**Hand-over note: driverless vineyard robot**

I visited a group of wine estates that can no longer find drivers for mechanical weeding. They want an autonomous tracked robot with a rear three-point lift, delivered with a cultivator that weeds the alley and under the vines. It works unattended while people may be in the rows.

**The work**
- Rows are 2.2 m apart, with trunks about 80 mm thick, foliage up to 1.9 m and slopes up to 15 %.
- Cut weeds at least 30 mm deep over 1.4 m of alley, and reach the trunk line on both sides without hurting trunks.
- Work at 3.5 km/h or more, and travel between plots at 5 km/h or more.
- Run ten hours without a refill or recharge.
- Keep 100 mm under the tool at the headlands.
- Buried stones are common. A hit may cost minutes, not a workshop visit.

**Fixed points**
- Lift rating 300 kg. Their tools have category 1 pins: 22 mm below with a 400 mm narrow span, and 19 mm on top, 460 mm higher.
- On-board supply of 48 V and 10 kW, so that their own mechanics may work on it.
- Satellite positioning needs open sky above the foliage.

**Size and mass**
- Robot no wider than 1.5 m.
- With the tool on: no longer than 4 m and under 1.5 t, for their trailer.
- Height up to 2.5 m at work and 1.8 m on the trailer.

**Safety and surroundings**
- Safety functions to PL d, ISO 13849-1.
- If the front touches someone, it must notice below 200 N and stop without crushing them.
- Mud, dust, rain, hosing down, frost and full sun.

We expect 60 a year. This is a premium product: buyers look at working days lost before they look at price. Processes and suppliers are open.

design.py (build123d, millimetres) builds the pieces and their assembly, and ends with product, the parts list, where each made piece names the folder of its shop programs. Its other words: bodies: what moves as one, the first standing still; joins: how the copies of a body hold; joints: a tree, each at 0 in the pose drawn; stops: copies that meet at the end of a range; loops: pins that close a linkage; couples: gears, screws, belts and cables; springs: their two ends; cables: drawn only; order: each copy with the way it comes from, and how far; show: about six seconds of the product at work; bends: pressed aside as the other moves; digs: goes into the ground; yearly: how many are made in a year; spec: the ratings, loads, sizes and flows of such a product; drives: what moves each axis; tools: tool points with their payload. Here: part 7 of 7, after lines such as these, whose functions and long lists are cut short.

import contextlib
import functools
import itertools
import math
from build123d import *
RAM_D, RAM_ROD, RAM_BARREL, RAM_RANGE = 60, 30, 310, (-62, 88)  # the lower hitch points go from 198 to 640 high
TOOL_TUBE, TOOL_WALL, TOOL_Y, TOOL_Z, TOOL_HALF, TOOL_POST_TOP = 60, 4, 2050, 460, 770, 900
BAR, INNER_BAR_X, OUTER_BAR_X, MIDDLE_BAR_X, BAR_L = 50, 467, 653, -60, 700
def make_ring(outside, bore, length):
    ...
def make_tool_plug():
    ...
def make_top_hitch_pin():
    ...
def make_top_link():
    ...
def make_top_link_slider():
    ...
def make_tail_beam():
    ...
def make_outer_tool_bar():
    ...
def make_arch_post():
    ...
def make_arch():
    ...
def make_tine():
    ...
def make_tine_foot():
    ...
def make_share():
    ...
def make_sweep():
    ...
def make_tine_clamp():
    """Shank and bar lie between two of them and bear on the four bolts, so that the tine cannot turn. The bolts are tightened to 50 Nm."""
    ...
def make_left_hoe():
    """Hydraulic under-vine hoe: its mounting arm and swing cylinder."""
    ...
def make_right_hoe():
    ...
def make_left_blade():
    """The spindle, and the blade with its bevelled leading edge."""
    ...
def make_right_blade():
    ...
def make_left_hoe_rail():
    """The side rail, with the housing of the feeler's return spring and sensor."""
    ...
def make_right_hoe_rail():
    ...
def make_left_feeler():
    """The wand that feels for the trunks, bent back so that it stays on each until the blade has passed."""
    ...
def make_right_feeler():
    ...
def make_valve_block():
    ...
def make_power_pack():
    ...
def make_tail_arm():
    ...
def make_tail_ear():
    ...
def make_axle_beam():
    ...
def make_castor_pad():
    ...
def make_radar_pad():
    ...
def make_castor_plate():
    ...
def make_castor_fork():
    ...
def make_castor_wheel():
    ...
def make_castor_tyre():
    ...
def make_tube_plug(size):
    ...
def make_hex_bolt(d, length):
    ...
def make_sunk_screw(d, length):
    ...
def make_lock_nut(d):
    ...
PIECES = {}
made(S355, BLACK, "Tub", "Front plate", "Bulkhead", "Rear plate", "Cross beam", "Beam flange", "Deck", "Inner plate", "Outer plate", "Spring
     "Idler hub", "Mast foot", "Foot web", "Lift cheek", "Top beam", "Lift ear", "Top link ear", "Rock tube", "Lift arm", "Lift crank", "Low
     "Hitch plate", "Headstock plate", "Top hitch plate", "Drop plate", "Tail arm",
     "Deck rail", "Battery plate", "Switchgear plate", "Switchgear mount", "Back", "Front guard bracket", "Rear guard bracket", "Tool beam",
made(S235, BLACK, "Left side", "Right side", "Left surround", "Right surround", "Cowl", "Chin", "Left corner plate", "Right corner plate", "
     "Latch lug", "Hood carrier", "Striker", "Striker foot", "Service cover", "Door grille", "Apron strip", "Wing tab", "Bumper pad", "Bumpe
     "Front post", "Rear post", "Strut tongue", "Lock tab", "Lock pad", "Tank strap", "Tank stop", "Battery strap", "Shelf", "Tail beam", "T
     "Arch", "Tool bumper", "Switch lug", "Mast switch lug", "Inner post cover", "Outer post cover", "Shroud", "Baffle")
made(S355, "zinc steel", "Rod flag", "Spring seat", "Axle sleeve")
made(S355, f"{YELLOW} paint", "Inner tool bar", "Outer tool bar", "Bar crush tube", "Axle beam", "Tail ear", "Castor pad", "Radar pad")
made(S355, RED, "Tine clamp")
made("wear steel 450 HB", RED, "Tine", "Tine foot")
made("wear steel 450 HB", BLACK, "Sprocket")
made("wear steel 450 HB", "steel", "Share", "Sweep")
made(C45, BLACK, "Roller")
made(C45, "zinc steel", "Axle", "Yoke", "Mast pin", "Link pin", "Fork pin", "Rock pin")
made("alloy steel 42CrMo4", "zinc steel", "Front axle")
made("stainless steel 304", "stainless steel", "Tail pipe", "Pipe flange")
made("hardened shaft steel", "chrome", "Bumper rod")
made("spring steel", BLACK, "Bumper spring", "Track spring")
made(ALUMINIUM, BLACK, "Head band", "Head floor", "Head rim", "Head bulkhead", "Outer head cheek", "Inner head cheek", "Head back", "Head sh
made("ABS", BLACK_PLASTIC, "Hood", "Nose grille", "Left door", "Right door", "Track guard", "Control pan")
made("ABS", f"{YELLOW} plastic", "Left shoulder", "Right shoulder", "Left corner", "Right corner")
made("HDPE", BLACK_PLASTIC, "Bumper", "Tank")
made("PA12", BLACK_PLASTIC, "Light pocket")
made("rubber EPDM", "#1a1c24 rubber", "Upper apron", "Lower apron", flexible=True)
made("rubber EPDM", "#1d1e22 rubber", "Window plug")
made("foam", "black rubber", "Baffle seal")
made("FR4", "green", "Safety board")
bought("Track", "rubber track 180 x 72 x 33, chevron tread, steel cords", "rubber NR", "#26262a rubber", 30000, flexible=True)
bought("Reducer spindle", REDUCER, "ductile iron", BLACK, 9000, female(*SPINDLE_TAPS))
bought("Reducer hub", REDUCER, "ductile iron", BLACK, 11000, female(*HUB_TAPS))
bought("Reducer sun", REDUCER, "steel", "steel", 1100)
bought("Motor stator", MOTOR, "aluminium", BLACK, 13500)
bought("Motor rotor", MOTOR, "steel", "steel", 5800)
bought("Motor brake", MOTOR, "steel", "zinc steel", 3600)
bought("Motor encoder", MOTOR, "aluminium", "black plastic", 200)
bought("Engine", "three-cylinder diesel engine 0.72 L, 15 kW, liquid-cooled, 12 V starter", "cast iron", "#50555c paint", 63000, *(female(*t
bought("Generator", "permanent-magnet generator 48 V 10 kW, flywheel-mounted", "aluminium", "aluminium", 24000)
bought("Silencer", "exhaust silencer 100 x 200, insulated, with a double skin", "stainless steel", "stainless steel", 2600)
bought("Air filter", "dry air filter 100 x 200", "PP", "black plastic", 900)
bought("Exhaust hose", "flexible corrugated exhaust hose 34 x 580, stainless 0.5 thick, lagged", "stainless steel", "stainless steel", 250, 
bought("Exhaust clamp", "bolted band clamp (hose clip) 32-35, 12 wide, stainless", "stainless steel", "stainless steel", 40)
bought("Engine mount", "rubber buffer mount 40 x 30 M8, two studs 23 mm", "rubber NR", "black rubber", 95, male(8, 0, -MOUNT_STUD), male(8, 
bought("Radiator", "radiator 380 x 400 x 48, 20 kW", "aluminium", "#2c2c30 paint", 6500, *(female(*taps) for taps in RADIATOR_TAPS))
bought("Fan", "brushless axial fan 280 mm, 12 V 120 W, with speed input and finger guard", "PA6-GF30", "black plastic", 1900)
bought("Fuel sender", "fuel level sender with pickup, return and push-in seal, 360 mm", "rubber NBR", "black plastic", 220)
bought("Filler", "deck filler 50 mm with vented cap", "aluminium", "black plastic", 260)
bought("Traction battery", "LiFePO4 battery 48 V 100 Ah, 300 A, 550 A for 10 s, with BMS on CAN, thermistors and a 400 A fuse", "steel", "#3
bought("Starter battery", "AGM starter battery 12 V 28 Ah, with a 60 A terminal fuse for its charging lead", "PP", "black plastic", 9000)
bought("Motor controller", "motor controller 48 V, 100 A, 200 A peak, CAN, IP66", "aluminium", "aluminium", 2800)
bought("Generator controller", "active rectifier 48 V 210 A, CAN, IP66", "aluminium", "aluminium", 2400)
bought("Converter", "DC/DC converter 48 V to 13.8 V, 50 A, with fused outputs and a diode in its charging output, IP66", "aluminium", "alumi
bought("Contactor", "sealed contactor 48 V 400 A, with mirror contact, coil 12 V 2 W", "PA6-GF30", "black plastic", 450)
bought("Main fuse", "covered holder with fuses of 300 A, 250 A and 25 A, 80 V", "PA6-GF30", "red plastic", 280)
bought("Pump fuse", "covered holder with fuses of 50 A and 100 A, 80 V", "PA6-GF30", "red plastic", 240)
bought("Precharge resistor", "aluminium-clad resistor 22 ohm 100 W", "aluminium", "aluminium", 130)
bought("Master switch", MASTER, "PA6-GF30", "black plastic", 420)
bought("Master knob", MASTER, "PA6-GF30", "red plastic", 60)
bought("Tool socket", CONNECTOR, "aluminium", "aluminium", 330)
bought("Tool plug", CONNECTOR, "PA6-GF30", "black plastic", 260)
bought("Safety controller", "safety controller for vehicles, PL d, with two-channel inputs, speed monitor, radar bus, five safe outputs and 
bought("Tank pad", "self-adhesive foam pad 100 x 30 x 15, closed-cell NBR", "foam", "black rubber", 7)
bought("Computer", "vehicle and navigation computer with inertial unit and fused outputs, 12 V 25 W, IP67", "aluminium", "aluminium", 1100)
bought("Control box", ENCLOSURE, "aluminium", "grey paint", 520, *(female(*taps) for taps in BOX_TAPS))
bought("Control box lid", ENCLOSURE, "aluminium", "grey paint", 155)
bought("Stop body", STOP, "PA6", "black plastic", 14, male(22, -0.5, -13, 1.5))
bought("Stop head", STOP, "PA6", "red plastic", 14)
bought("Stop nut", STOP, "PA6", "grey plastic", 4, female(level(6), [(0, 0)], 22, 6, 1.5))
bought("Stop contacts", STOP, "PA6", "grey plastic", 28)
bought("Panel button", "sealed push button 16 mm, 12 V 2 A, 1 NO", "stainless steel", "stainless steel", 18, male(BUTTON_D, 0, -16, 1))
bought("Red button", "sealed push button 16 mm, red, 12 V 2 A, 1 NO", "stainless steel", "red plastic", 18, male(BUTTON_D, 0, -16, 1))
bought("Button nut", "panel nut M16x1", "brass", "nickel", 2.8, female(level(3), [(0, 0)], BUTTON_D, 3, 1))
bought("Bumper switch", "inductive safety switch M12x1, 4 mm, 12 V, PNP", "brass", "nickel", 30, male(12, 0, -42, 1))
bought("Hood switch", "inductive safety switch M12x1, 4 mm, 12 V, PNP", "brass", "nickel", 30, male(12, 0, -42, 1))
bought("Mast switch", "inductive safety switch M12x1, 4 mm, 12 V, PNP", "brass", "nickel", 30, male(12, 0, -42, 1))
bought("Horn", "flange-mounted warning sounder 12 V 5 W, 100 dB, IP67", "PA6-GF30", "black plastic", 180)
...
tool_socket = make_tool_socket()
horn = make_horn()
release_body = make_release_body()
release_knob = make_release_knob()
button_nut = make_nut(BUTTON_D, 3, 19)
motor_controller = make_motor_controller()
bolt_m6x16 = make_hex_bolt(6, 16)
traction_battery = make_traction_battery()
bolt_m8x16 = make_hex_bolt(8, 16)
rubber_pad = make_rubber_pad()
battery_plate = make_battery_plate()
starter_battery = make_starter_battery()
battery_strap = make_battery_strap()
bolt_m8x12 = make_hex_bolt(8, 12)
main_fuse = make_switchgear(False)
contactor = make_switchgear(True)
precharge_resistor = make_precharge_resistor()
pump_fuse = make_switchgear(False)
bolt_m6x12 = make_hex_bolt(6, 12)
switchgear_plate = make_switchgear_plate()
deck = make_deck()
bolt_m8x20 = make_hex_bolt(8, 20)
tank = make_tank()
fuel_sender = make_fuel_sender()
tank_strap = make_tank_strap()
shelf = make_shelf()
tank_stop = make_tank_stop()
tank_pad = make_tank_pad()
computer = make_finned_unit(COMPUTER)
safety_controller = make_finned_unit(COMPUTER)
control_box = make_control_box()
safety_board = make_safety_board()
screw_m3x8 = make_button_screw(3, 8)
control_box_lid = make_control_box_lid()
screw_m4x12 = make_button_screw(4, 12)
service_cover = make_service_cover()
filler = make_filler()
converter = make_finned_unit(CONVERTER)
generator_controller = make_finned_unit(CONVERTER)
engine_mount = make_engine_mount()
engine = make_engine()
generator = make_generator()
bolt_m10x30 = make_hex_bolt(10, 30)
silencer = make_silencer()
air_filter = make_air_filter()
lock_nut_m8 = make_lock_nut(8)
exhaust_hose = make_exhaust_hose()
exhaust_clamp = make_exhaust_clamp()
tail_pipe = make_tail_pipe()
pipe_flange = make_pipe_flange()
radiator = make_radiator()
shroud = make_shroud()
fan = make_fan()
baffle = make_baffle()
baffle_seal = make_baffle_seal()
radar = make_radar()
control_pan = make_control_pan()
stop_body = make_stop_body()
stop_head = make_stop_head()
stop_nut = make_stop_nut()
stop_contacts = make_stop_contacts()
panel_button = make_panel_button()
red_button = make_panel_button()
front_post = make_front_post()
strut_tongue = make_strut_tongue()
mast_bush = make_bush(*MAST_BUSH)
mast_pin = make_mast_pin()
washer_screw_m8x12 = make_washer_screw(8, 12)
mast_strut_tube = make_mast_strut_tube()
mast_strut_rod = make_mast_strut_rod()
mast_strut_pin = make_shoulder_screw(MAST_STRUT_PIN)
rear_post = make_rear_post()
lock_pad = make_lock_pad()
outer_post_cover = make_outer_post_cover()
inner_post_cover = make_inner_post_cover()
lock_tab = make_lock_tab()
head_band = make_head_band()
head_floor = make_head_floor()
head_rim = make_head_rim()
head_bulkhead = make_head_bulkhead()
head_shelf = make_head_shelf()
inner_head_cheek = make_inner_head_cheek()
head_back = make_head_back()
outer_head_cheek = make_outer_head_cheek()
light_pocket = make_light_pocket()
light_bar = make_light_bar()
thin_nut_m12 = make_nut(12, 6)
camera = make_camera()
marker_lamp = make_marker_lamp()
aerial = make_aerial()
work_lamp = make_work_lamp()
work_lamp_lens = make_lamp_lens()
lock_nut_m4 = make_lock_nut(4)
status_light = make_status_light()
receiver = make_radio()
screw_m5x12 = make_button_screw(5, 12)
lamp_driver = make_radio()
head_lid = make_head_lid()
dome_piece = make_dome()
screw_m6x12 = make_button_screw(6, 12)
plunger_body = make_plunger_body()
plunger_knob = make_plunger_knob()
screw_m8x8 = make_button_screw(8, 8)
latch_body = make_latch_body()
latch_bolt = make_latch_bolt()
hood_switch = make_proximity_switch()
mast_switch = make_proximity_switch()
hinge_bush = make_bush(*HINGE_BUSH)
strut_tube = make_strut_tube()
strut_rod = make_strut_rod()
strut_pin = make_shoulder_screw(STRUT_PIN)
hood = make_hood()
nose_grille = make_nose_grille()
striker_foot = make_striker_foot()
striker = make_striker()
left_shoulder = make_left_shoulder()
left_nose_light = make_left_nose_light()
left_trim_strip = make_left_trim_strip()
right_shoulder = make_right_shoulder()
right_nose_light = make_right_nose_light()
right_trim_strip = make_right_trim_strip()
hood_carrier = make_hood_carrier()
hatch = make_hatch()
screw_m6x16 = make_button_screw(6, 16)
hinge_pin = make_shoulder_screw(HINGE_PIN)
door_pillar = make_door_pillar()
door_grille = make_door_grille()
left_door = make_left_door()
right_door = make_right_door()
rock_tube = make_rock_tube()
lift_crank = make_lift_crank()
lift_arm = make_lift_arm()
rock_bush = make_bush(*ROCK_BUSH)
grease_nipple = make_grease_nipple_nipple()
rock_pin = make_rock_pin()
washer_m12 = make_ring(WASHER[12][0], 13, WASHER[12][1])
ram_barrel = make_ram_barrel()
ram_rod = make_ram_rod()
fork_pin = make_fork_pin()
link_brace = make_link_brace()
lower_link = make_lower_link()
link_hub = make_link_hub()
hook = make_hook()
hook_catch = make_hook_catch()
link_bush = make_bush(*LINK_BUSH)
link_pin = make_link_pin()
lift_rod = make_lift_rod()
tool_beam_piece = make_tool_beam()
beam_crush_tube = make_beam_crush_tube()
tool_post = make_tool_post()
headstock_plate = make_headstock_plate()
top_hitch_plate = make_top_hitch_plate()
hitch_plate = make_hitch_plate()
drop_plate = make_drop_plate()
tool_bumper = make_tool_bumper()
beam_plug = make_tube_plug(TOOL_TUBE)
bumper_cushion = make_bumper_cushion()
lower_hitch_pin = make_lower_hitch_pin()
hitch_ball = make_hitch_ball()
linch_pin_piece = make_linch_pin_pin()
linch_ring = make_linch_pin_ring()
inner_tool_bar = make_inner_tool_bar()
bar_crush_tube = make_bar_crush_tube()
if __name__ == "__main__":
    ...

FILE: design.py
    yellow_bar_plug = make_tube_plug(BAR)
    outer_tool_bar = make_outer_tool_bar()
    tail_beam = make_tail_beam()
    arch_post = make_arch_post()
    arch = make_arch()
    tail_arm = make_tail_arm()
    bar_plug = make_tube_plug(BAR)
    bolt_m12x130 = make_hex_bolt(12, 130)
    lock_nut_m12 = make_lock_nut(12)
    tine = make_tine()
    tine_foot = make_tine_foot()
    bolt_m12x60 = make_hex_bolt(12, 60)
    bolt_m6x50 = make_hex_bolt(6, 50)
    lock_nut_m6 = make_lock_nut(6)
    share = make_share()
    sunk_screw_m8x20 = make_sunk_screw(8, 20)
    tine_clamp = make_tine_clamp()
    bolt_m12x120 = make_hex_bolt(12, 120)
    sweep_piece = make_sweep()
    left_hoe = make_left_hoe()
    left_blade = make_left_blade()
    bolt_m12x100 = make_hex_bolt(12, 100)
    left_hoe_rail = make_left_hoe_rail()
    left_feeler = make_left_feeler()
    right_hoe = make_right_hoe()
    right_blade = make_right_blade()
    right_hoe_rail = make_right_hoe_rail()
    right_feeler = make_right_feeler()
    valve_block = make_valve_block()
    bolt_m12x80 = make_hex_bolt(12, 80)
    power_pack = make_power_pack()
    axle_beam = make_axle_beam()
    tail_ear = make_tail_ear()
    castor_pad = make_castor_pad()
    radar_pad = make_radar_pad()
    castor_plate = make_castor_plate()
    castor_fork = make_castor_fork()
    castor_wheel = make_castor_wheel()
    castor_tyre = make_castor_tyre()
    bolt_m12x35 = make_hex_bolt(12, 35)
    bolt_m12x50 = make_hex_bolt(12, 50)
    top_link = make_top_link()
    top_link_slider = make_top_link_slider()
    top_hitch_pin = make_top_hitch_pin()
    washer_m20 = make_ring(37, 21, 3)
    tool_plug = make_tool_plug()

    assembly = Compound(children=[
        *[place * tub for place in PLACES["Tub"]],  # Tub
        *[place * bulkhead for place in PLACES["Bulkhead"]],  # Bulkhead
        *[place * switchgear_mount for place in PLACES["Switchgear mount"]],  # Switchgear mount
        *[place * deck_rail for place in PLACES["Deck rail"]],  # Deck rail
        *[place * front_plate for place in PLACES["Front plate"]],  # Front plate
        *[place * rear_plate for place in PLACES["Rear plate"]],  # Rear plate
        *[place * cross_beam for place in PLACES["Cross beam"]],  # Cross beam
        *[place * beam_flange for place in PLACES["Beam flange"]],  # Beam flange
        *[place * lift_cheek for place in PLACES["Lift cheek"]],  # Lift cheek
        *[place * top_beam for place in PLACES["Top beam"]],  # Top beam
        *[place * top_link_ear for place in PLACES["Top link ear"]],  # Top link ear
        *[place * lift_ear_piece for place in PLACES["Lift ear"]],  # Lift ear
        *[place * door_frame for place in PLACES["Door frame"]],  # Door frame
        *[place * back for place in PLACES["Back"]],  # Back
        *[place * chin for place in PLACES["Chin"]],  # Chin
        *[place * weld_nut for place in PLACES["Weld nut"]],  # Weld nut
        *[place * wing_tab for place in PLACES["Wing tab"]],  # Wing tab
        *[place * left_side for place in PLACES["Left side"]],  # Left side
        *[place * left_surround for place in PLACES["Left surround"]],  # Left surround
        *[place * left_corner_plate for place in PLACES["Left corner plate"]],  # Left corner plate
        *[place * right_side for place in PLACES["Right side"]],  # Right side
        *[place * right_surround for place in PLACES["Right surround"]],  # Right surround
        *[place * right_corner_plate for place in PLACES["Right corner plate"]],  # Right corner plate
        *[place * latch_lug for place in PLACES["Latch lug"]],  # Latch lug
        *[place * switch_lug for place in PLACES["Switch lug"]],  # Switch lug
        *[place * mast_switch_lug for place in PLACES["Mast switch lug"]],  # Mast switch lug
        *[place * neck for place in PLACES["Neck"]],  # Neck
        *[place * cowl for place in PLACES["Cowl"]],  # Cowl
        *[place * hinge_lug for place in PLACES["Hinge lug"]],  # Hinge lug
        *[place * mast_foot for place in PLACES["Mast foot"]],  # Mast foot
        *[place * foot_web for place in PLACES["Foot web"]],  # Foot web
        *[place * left_corner for place in PLACES["Left corner"]],  # Left corner
        *[place * bonded_nut for place in PLACES["Bonded nut"]],  # Bonded nut
        *[place * washer_screw_m6x16 for place in PLACES["Washer screw M6x16"]],  # Washer screw M6x16
        *[place * screw_m6x8 for place in PLACES["Screw M6x8"]],  # Screw M6x8
        *[place * right_corner for place in PLACES["Right corner"]],  # Right corner
        *[place * large_grommet for place in PLACES["Large grommet"]],  # Large grommet
        *[place * inner_plate for place in PLACES["Inner plate"]],  # Inner plate
        *[place * track_tie for place in PLACES["Track tie"]],  # Track tie
        *[place * spring_anchor for place in PLACES["Spring anchor"]],  # Spring anchor
        *[place * spring_guide for place in PLACES["Spring guide"]],  # Spring guide
        *[place * outer_plate for place in PLACES["Outer plate"]],  # Outer plate
        *[place * front_guard_bracket for place in PLACES["Front guard bracket"]],  # Front guard bracket
        *[place * rear_guard_bracket for place in PLACES["Rear guard bracket"]],  # Rear guard bracket
        *[place * guard_spine for place in PLACES["Guard spine"]],  # Guard spine
        *[place * yoke for place in PLACES["Yoke"]],  # Yoke
        *[place * tension_rod for place in PLACES["Tension rod"]],  # Tension rod
        *[place * nut_m20 for place in PLACES["Nut M20"]],  # Nut M20
        *[place * spring_seat for place in PLACES["Spring seat"]],  # Spring seat
        *[place * track_spring for place in PLACES["Track spring"]],  # Track spring
        *[place * lock_nut_m20 for place in PLACES["Lock nut M20"]],  # Lock nut M20
        *[place * idler_hub for place in PLACES["Idler hub"]],  # Idler hub
        *[place * idler_disc for place in PLACES["Idler disc"]],  # Idler disc
        *[place * idler_bearing_inner_ring for place in PLACES["Idler bearing inner ring"]],  # Idler bearing inner ring
        *[place * idler_bearing_outer_ring for place in PLACES["Idler bearing outer ring"]],  # Idler bearing outer ring
        *[place * wheel_seal for place in PLACES["Wheel seal"]],  # Wheel seal
        *[place * front_wheel_spacer for place in PLACES["Front wheel spacer"]],  # Front wheel spacer
        *[place * front_axle_piece for place in PLACES["Front axle"]],  # Front axle
        *[place * slide_cover for place in PLACES["Slide cover"]],  # Slide cover
        *[place * bolt_m12x25 for place in PLACES["Bolt M12x25"]],  # Bolt M12x25
        *[place * slide_bar for place in PLACES["Slide bar"]],  # Slide bar
        *[place * wheel_spacer for place in PLACES["Wheel spacer"]],  # Wheel spacer
        *[place * axle_sleeve for place in PLACES["Axle sleeve"]],  # Axle sleeve
        *[place * axle for place in PLACES["Axle"]],  # Axle
        *[place * roller for place in PLACES["Roller"]],  # Roller
        *[place * bearing_inner_ring for place in PLACES["Bearing inner ring"]],  # Bearing inner ring
        *[place * bearing_outer_ring for place in PLACES["Bearing outer ring"]],  # Bearing outer ring
        *[place * axle_washer for place in PLACES["Axle washer"]],  # Axle washer
        *[place * window_plug for place in PLACES["Window plug"]],  # Window plug
        *[place * reducer_spindle for place in PLACES["Reducer spindle"]],  # Reducer spindle
        *[place * reducer_hub for place in PLACES["Reducer hub"]],  # Reducer hub
        *[place * reducer_sun for place in PLACES["Reducer sun"]],  # Reducer sun
        *[place * cap_screw_m10x25 for place in PLACES["Cap screw M10x25"]],  # Cap screw M10x25
        *[place * motor_stator for place in PLACES["Motor stator"]],  # Motor stator
        *[place * motor_rotor for place in PLACES["Motor rotor"]],  # Motor rotor
        *[place * motor_brake for place in PLACES["Motor brake"]],  # Motor brake
        *[place * motor_encoder for place in PLACES["Motor encoder"]],  # Motor encoder
        *[place * pilot_ring for place in PLACES["Pilot ring"]],  # Pilot ring
        *[place * bolt_m10x40 for place in PLACES["Bolt M10x40"]],  # Bolt M10x40
        *[place * sprocket for place in PLACES["Sprocket"]],  # Sprocket
        *[place * bolt_m10x35 for place in PLACES["Bolt M10x35"]],  # Bolt M10x35
        *[place * sprocket_cover for place in PLACES["Sprocket cover"]],  # Sprocket cover
        *[place * track for place in PLACES["Track"]],  # Track
        *[place * track_guard for place in PLACES["Track guard"]],  # Track guard
        *[place * washer_screw_m6x12 for place in PLACES["Washer screw M6x12"]],  # Washer screw M6x12
        *[place * long_ball_bush for place in PLACES["Long ball bush"]],  # Long ball bush
        *[place * cap_screw_m5x10 for place in PLACES["Cap screw M5x10"]],  # Cap screw M5x10
        *[place * ball_bush for place in PLACES["Ball bush"]],  # Ball bush
        *[place * bumper_switch for place in PLACES["Bumper switch"]],  # Bumper switch
        *[place * switch_nut for place in PLACES["Switch nut"]],  # Switch nut
        *[place * bumper_crossbar for place in PLACES["Bumper crossbar"]],  # Bumper crossbar
        *[place * bumper_gusset for place in PLACES["Bumper gusset"]],  # Bumper gusset
        *[place * bumper_pad for place in PLACES["Bumper pad"]],  # Bumper pad
        *[place * apron_strip for place in PLACES["Apron strip"]],  # Apron strip
        *[place * stop_sleeve for place in PLACES["Stop sleeve"]],  # Stop sleeve
        *[place * bumper_rod for place in PLACES["Bumper rod"]],  # Bumper rod
        *[place * bolt_m12x30 for place in PLACES["Bolt M12x30"]],  # Bolt M12x30
        *[place * bumper_spring for place in PLACES["Bumper spring"]],  # Bumper spring
        *[place * lower_apron for place in PLACES["Lower apron"]],  # Lower apron
        *[place * bumper for place in PLACES["Bumper"]],  # Bumper
        *[place * rivet_nut for place in PLACES["Rivet nut"]],  # Rivet nut
        *[place * bolt_m8x25 for place in PLACES["Bolt M8x25"]],  # Bolt M8x25
        *[place * rod_flag for place in PLACES["Rod flag"]],  # Rod flag
        *[place * bolt_m12x20 for place in PLACES["Bolt M12x20"]],  # Bolt M12x20
        *[place * upper_apron for place in PLACES["Upper apron"]],  # Upper apron
        *[place * washer_screw_m6x10 for place in PLACES["Washer screw M6x10"]],  # Washer screw M6x10
        *[place * cable_bush for place in PLACES["Cable bush"]],  # Cable bush
        *[place * master_switch for place in PLACES["Master switch"]],  # Master switch
        *[place * master_knob for place in PLACES["Master knob"]],  # Master knob
        *[place * screw_m4x8 for place in PLACES["Screw M4x8"]],  # Screw M4x8
        *[place * tool_socket for place in PLACES["Tool socket"]],  # Tool socket
        *[place * horn for place in PLACES["Horn"]],  # Horn
        *[place * release_body for place in PLACES["Release body"]],  # Release body
        *[place * release_knob for place in PLACES["Release knob"]],  # Release knob
        *[place * button_nut for place in PLACES["Button nut"]],  # Button nut
        *[place * motor_controller for place in PLACES["Motor controller"]],  # Motor controller
        *[place * bolt_m6x16 for place in PLACES["Bolt M6x16"]],  # Bolt M6x16
        *[place * traction_battery for place in PLACES["Traction battery"]],  # Traction battery
        *[place * bolt_m8x16 for place in PLACES["Bolt M8x16"]],  # Bolt M8x16
        *[place * rubber_pad for place in PLACES["Rubber pad"]],  # Rubber pad
        *[place * battery_plate for place in PLACES["Battery plate"]],  # Battery plate
        *[place * starter_battery for place in PLACES["Starter battery"]],  # Starter battery
        *[place * battery_strap for place in PLACES["Battery strap"]],  # Battery strap
        *[place * bolt_m8x12 for place in PLACES["Bolt M8x12"]],  # Bolt M8x12
        *[place * main_fuse for place in PLACES["Main fuse"]],  # Main fuse
        *[place * contactor for place in PLACES["Contactor"]],  # Contactor
        *[place * precharge_resistor for place in PLACES["Precharge resistor"]],  # Precharge resistor
        *[place * pump_fuse for place in PLACES["Pump fuse"]],  # Pump fuse
        *[place * bolt_m6x12 for place in PLACES["Bolt M6x12"]],  # Bolt M6x12
        *[place * switchgear_plate for place in PLACES["Switchgear plate"]],  # Switchgear plate
        *[place * deck for place in PLACES["Deck"]],  # Deck
        *[place * bolt_m8x20 for place in PLACES["Bolt M8x20"]],  # Bolt M8x20
        *[place * tank for place in PLACES["Tank"]],  # Tank
        *[place * fuel_sender for place in PLACES["Fuel sender"]],  # Fuel sender
        *[place * tank_strap for place in PLACES["Tank strap"]],  # Tank strap
        *[place * shelf for place in PLACES["Shelf"]],  # Shelf
        *[place * tank_stop for place in PLACES["Tank stop"]],  # Tank stop
        *[place * tank_pad for place in PLACES["Tank pad"]],  # Tank pad
        *[place * computer for place in PLACES["Computer"]],  # Computer
        *[place * safety_controller for place in PLACES["Safety controller"]],  # Safety controller
        *[place * control_box for place in PLACES["Control box"]],  # Control box
        *[place * safety_board for place in PLACES["Safety board"]],  # Safety board
        *[place * screw_m3x8 for place in PLACES["Screw M3x8"]],  # Screw M3x8
        *[place * control_box_lid for place in PLACES["Control box lid"]],  # Control box lid
        *[place * screw_m4x12 for place in PLACES["Screw M4x12"]],  # Screw M4x12
        *[place * service_cover for place in PLACES["Service cover"]],  # Service cover
        *[place * filler for place in PLACES["Filler"]],  # Filler
        *[place * converter for place in PLACES["Converter"]],  # Converter
        *[place * generator_controller for place in PLACES["Generator controller"]],  # Generator controller
        *[place * engine_mount for place in PLACES["Engine mount"]],  # Engine mount
        *[place * engine for place in PLACES["Engine"]],  # Engine
        *[place * generator for place in PLACES["Generator"]],  # Generator
        *[place * bolt_m10x30 for place in PLACES["Bolt M10x30"]],  # Bolt M10x30
        *[place * silencer for place in PLACES["Silencer"]],  # Silencer
        *[place * air_filter for place in PLACES["Air filter"]],  # Air filter
        *[place * lock_nut_m8 for place in PLACES["Lock nut M8"]],  # Lock nut M8
        *[place * exhaust_hose for place in PLACES["Exhaust hose"]],  # Exhaust hose
        *[place * exhaust_clamp for place in PLACES["Exhaust clamp"]],  # Exhaust clamp
        *[place * tail_pipe for place in PLACES["Tail pipe"]],  # Tail pipe
        *[place * pipe_flange for place in PLACES["Pipe flange"]],  # Pipe flange
        *[place * radiator for place in PLACES["Radiator"]],  # Radiator
        *[place * shroud for place in PLACES["Shroud"]],  # Shroud
        *[place * fan for place in PLACES["Fan"]],  # Fan
        *[place * baffle for place in PLACES["Baffle"]],  # Baffle
        *[place * baffle_seal for place in PLACES["Baffle seal"]],  # Baffle seal
        *[place * radar for place in PLACES["Radar"]],  # Radar
        *[place * control_pan for place in PLACES["Control pan"]],  # Control pan
        *[place * stop_body for place in PLACES["Stop body"]],  # Stop body
        *[place * stop_head for place in PLACES["Stop head"]],  # Stop head
        *[place * stop_nut for place in PLACES["Stop nut"]],  # Stop nut
        *[place * stop_contacts for place in PLACES["Stop contacts"]],  # Stop contacts
        *[place * panel_button for place in PLACES["Panel button"]],  # Panel button
        *[place * red_button for place in PLACES["Red button"]],  # Red button
        *[place * front_post for place in PLACES["Front post"]],  # Front post
        *[place * strut_tongue for place in PLACES["Strut tongue"]],  # Strut tongue
        *[place * mast_bush for place in PLACES["Mast bush"]],  # Mast bush
        *[place * mast_pin for place in PLACES["Mast pin"]],  # Mast pin
        *[place * washer_screw_m8x12 for place in PLACES["Washer screw M8x12"]],  # Washer screw M8x12
        *[place * mast_strut_tube for place in PLACES["Mast strut tube"]],  # Mast strut tube
        *[place * mast_strut_rod for place in PLACES["Mast strut rod"]],  # Mast strut rod
        *[place * mast_strut_pin for place in PLACES["Mast strut pin"]],  # Mast strut pin
        *[place * rear_post for place in PLACES["Rear post"]],  # Rear post
        *[place * lock_pad for place in PLACES["Lock pad"]],  # Lock pad
        *[place * outer_post_cover for place in PLACES["Outer post cover"]],  # Outer post cover
        *[place * inner_post_cover for place in PLACES["Inner post cover"]],  # Inner post cover
        *[place * lock_tab for place in PLACES["Lock tab"]],  # Lock tab
        *[place * head_band for place in PLACES["Head band"]],  # Head band
        *[place * head_floor for place in PLACES["Head floor"]],  # Head floor
        *[place * head_rim for place in PLACES["Head rim"]],  # Head rim
        *[place * head_bulkhead for place in PLACES["Head bulkhead"]],  # Head bulkhead
        *[place * head_shelf for place in PLACES["Head shelf"]],  # Head shelf
        *[place * inner_head_cheek for place in PLACES["Inner head cheek"]],  # Inner head cheek
        *[place * head_back for place in PLACES["Head back"]],  # Head back
        *[place * outer_head_cheek for place in PLACES["Outer head cheek"]],  # Outer head cheek
        *[place * light_pocket for place in PLACES["Light pocket"]],  # Light pocket
        *[place * light_bar for place in PLACES["Light bar"]],  # Light bar
        *[place * thin_nut_m12 for place in PLACES["Thin nut M12"]],  # Thin nut M12
        *[place * camera for place in PLACES["Camera"]],  # Camera
        *[place * marker_lamp for place in PLACES["Marker lamp"]],  # Marker lamp
        *[place * aerial for place in PLACES["Aerial"]],  # Aerial
        *[place * work_lamp for place in PLACES["Work lamp"]],  # Work lamp
        *[place * work_lamp_lens for place in PLACES["Work lamp lens"]],  # Work lamp lens
        *[place * lock_nut_m4 for place in PLACES["Lock nut M4"]],  # Lock nut M4
        *[place * status_light for place in PLACES["Status light"]],  # Status light
        *[place * receiver for place in PLACES["Receiver"]],  # Receiver
        *[place * screw_m5x12 for place in PLACES["Screw M5x12"]],  # Screw M5x12
        *[place * lamp_driver for place in PLACES["Lamp driver"]],  # Lamp driver
        *[place * head_lid for place in PLACES["Head lid"]],  # Head lid
        *[place * dome_piece for place in PLACES["Dome"]],  # Dome
        *[place * screw_m6x12 for place in PLACES["Screw M6x12"]],  # Screw M6x12
        *[place * plunger_body for place in PLACES["Plunger body"]],  # Plunger body
        *[place * plunger_knob for place in PLACES["Plunger knob"]],  # Plunger knob
        *[place * screw_m8x8 for place in PLACES["Screw M8x8"]],  # Screw M8x8
        *[place * latch_body for place in PLACES["Latch body"]],  # Latch body
        *[place * latch_bolt for place in PLACES["Latch bolt"]],  # Latch bolt
        *[place * hood_switch for place in PLACES["Hood switch"]],  # Hood switch
        *[place * mast_switch for place in PLACES["Mast switch"]],  # Mast switch
        *[place * hinge_bush for place in PLACES["Hinge bush"]],  # Hinge bush
        *[place * strut_tube for place in PLACES["Strut tube"]],  # Strut tube
        *[place * strut_rod for place in PLACES["Strut rod"]],  # Strut rod
        *[place * strut_pin for place in PLACES["Strut pin"]],  # Strut pin
        *[place * hood for place in PLACES["Hood"]],  # Hood
        *[place * nose_grille for place in PLACES["Nose grille"]],  # Nose grille
        *[place * striker_foot for place in PLACES["Striker foot"]],  # Striker foot
        *[place * striker for place in PLACES["Striker"]],  # Striker
        *[place * left_shoulder for place in PLACES["Left shoulder"]],  # Left shoulder
        *[place * left_nose_light for place in PLACES["Left nose light"]],  # Left nose light
        *[place * left_trim_strip for place in PLACES["Left trim strip"]],  # Left trim strip
        *[place * right_shoulder for place in PLACES["Right shoulder"]],  # Right shoulder
        *[place * right_nose_light for place in PLACES["Right nose light"]],  # Right nose light
        *[place * right_trim_strip for place in PLACES["Right trim strip"]],  # Right trim strip
        *[place * hood_carrier for place in PLACES["Hood carrier"]],  # Hood carrier
        *[place * hatch for place in PLACES["Hatch"]],  # Hatch
        *[place * screw_m6x16 for place in PLACES["Screw M6x16"]],  # Screw M6x16
        *[place * hinge_pin for place in PLACES["Hinge pin"]],  # Hinge pin
        *[place * door_pillar for place in PLACES["Door pillar"]],  # Door pillar
        *[place * door_grille for place in PLACES["Door grille"]],  # Door grille
        *[place * left_door for place in PLACES["Left door"]],  # Left door
        *[place * right_door for place in PLACES["Right door"]],  # Right door
        *[place * rock_tube for place in PLACES["Rock tube"]],  # Rock tube
        *[place * lift_crank for place in PLACES["Lift crank"]],  # Lift crank
        *[place * lift_arm for place in PLACES["Lift arm"]],  # Lift arm
        *[place * rock_bush for place in PLACES["Rock bush"]],  # Rock bush
        *[place * grease_nipple for place in PLACES["Grease nipple"]],  # Grease nipple
        *[place * rock_pin for place in PLACES["Rock pin"]],  # Rock pin
        *[place * washer_m12 for place in PLACES["Washer M12"]],  # Washer M12
        *[place * ram_barrel for place in PLACES["Ram barrel"]],  # Ram barrel
        *[place * ram_rod for place in PLACES["Ram rod"]],  # Ram rod
        *[place * fork_pin for place in PLACES["Fork pin"]],  # Fork pin
        *[place * link_brace for place in PLACES["Link brace"]],  # Link brace
        *[place * lower_link for place in PLACES["Lower link"]],  # Lower link
        *[place * link_hub for place in PLACES["Link hub"]],  # Link hub
        *[place * hook for place in PLACES["Hook"]],  # Hook
        *[place * hook_catch for place in PLACES["Hook catch"]],  # Hook catch
        *[place * link_bush for place in PLACES["Link bush"]],  # Link bush
        *[place * link_pin for place in PLACES["Link pin"]],  # Link pin
        *[place * lift_rod for place in PLACES["Lift rod"]],  # Lift rod
        *[place * tool_beam_piece for place in PLACES["Tool beam"]],  # Tool beam
        *[place * beam_crush_tube for place in PLACES["Beam crush tube"]],  # Beam crush tube
        *[place * tool_post for place in PLACES["Tool post"]],  # Tool post
        *[place * headstock_plate for place in PLACES["Headstock plate"]],  # Headstock plate
        *[place * top_hitch_plate for place in PLACES["Top hitch plate"]],  # Top hitch plate
        *[place * hitch_plate for place in PLACES["Hitch plate"]],  # Hitch plate
        *[place * drop_plate for place in PLACES["Drop plate"]],  # Drop plate
        *[place * tool_bumper for place in PLACES["Tool bumper"]],  # Tool bumper
        *[place * beam_plug for place in PLACES["Beam plug"]],  # Beam plug
        *[place * bumper_cushion for place in PLACES["Bumper cushion"]],  # Bumper cushion
        *[place * lower_hitch_pin for place in PLACES["Lower hitch pin"]],  # Lower hitch pin
        *[place * hitch_ball for place in PLACES["Hitch ball"]],  # Hitch ball
        *[place * linch_pin_piece for place in PLACES["Linch pin"]],  # Linch pin
        *[place * linch_ring for place in PLACES["Linch ring"]],  # Linch ring
        *[place * inner_tool_bar for place in PLACES["Inner tool bar"]],  # Inner tool bar
        *[place * bar_crush_tube for place in PLACES["Bar crush tube"]],  # Bar crush tube
        *[place * yellow_bar_plug for place in PLACES["Yellow bar plug"]],  # Yellow bar plug

        *[place * outer_tool_bar for place in PLACES["Outer tool bar"]],  # Outer tool bar
        *[place * tail_beam for place in PLACES["Tail beam"]],  # Tail beam
        *[place * arch_post for place in PLACES["Arch post"]],  # Arch post
        *[place * arch for place in PLACES["Arch"]],  # Arch
        *[place * tail_arm for place in PLACES["Tail arm"]],  # Tail arm
        *[place * bar_plug for place in PLACES["Bar plug"]],  # Bar plug
        *[place * bolt_m12x130 for place in PLACES["Bolt M12x130"]],  # Bolt M12x130
        *[place * lock_nut_m12 for place in PLACES["Lock nut M12"]],  # Lock nut M12
        *[place * tine for place in PLACES["Tine"]],  # Tine
        *[place * tine_foot for place in PLACES["Tine foot"]],  # Tine foot
        *[place * bolt_m12x60 for place in PLACES["Bolt M12x60"]],  # Bolt M12x60
        *[place * bolt_m6x50 for place in PLACES["Bolt M6x50"]],  # Bolt M6x50
        *[place * lock_nut_m6 for place in PLACES["Lock nut M6"]],  # Lock nut M6
        *[place * share for place in PLACES["Share"]],  # Share
        *[place * sunk_screw_m8x20 for place in PLACES["Sunk screw M8x20"]],  # Sunk screw M8x20
        *[place * tine_clamp for place in PLACES["Tine clamp"]],  # Tine clamp
        *[place * bolt_m12x120 for place in PLACES["Bolt M12x120"]],  # Bolt M12x120
        *[place * sweep_piece for place in PLACES["Sweep"]],  # Sweep
        *[place * left_hoe for place in PLACES["Left hoe"]],  # Left hoe
        *[place * left_blade for place in PLACES["Left blade"]],  # Left blade
        *[place * bolt_m12x100 for place in PLACES["Bolt M12x100"]],  # Bolt M12x100
        *[place * left_hoe_rail for place in PLACES["Left hoe rail"]],  # Left hoe rail
        *[place * left_feeler for place in PLACES["Left feeler"]],  # Left feeler
        *[place * right_hoe for place in PLACES["Right hoe"]],  # Right hoe
        *[place * right_blade for place in PLACES["Right blade"]],  # Right blade
        *[place * right_hoe_rail for place in PLACES["Right hoe rail"]],  # Right hoe rail
        *[place * right_feeler for place in PLACES["Right feeler"]],  # Right feeler
        *[place * valve_block for place in PLACES["Valve block"]],  # Valve block
        *[place * bolt_m12x80 for place in PLACES["Bolt M12x80"]],  # Bolt M12x80
        *[place * power_pack for place in PLACES["Power pack"]],  # Power pack
        *[place * axle_beam for place in PLACES["Axle beam"]],  # Axle beam
        *[place * tail_ear for place in PLACES["Tail ear"]],  # Tail ear
        *[place * castor_pad for place in PLACES["Castor pad"]],  # Castor pad
        *[place * radar_pad for place in PLACES["Radar pad"]],  # Radar pad
        *[place * castor_plate for place in PLACES["Castor plate"]],  # Castor plate
        *[place * castor_fork for place in PLACES["Castor fork"]],  # Castor fork
        *[place * castor_wheel for place in PLACES["Castor wheel"]],  # Castor wheel
        *[place * castor_tyre for place in PLACES["Castor tyre"]],  # Castor tyre
        *[place * bolt_m12x35 for place in PLACES["Bolt M12x35"]],  # Bolt M12x35
        *[place * bolt_m12x50 for place in PLACES["Bolt M12x50"]],  # Bolt M12x50
        *[place * top_link for place in PLACES["Top link"]],  # Top link
        *[place * top_link_slider for place in PLACES["Top link slider"]],  # Top link slider
        *[place * top_hitch_pin for place in PLACES["Top hitch pin"]],  # Top hitch pin
        *[place * washer_m20 for place in PLACES["Washer M20"]],  # Washer M20
        *[place * tool_plug for place in PLACES["Tool plug"]],  # Tool plug
    ])

product = {
    "name": "Autonomous tracked vineyard robot",
    "yearly": 60,
    "pieces": PIECES,
    "bodies": BODIES,
    "joins": JOINS,
    "joints": JOINTS,
    "loops": LOOPS,
    "couples": COUPLES,
    "stops": STOPS,
    "springs": SPRINGS,
    "drives": DRIVES,
    # The payload is the lift's rating; the castors share it and keep the tracks down, for the top link floats
    "tools": [{"on": "Tool beam-1", "at": [0, TOOL_Y, TOOL_Z], "payload_kg": 300}],
    "bends": [["Upper apron-1", "Bumper-1"]],
    "digs": [copy for copies in BODIES.values() for copy in copies if copy.rsplit("-", 1)[0] in ("Tine foot", "Share", "Sweep", "Sunk screw M8x20", "Left blade", "Right blade")],
    "cables": CABLES,
    "order": ORDER,
    "show": [
        {"light": True, "seconds": 0.3},
        *lifted(-25, RAM_RANGE[0]),
        *({"move": {**driven(90 * k, 90 * k), **hoes(k % 2)}, "seconds": 0.6, "steady": True} for k in range(1, 5)),
        *lifted(-25, 0, 30, 60, 74, RAM_RANGE[1]),
        {"move": {**driven(480, 300), "left castor": 70, "right castor": 80}, "seconds": 1.2, "steady": True},
        *lifted(60, 30, 0),
    ],
    # grams: about one tonne for the robot, and an estimate of 320 kg for the cultivator with its hoes, power pack and gauge wheels
    "spec": {"grams": 1330000, "volts": 48, "watts": 10000},
}
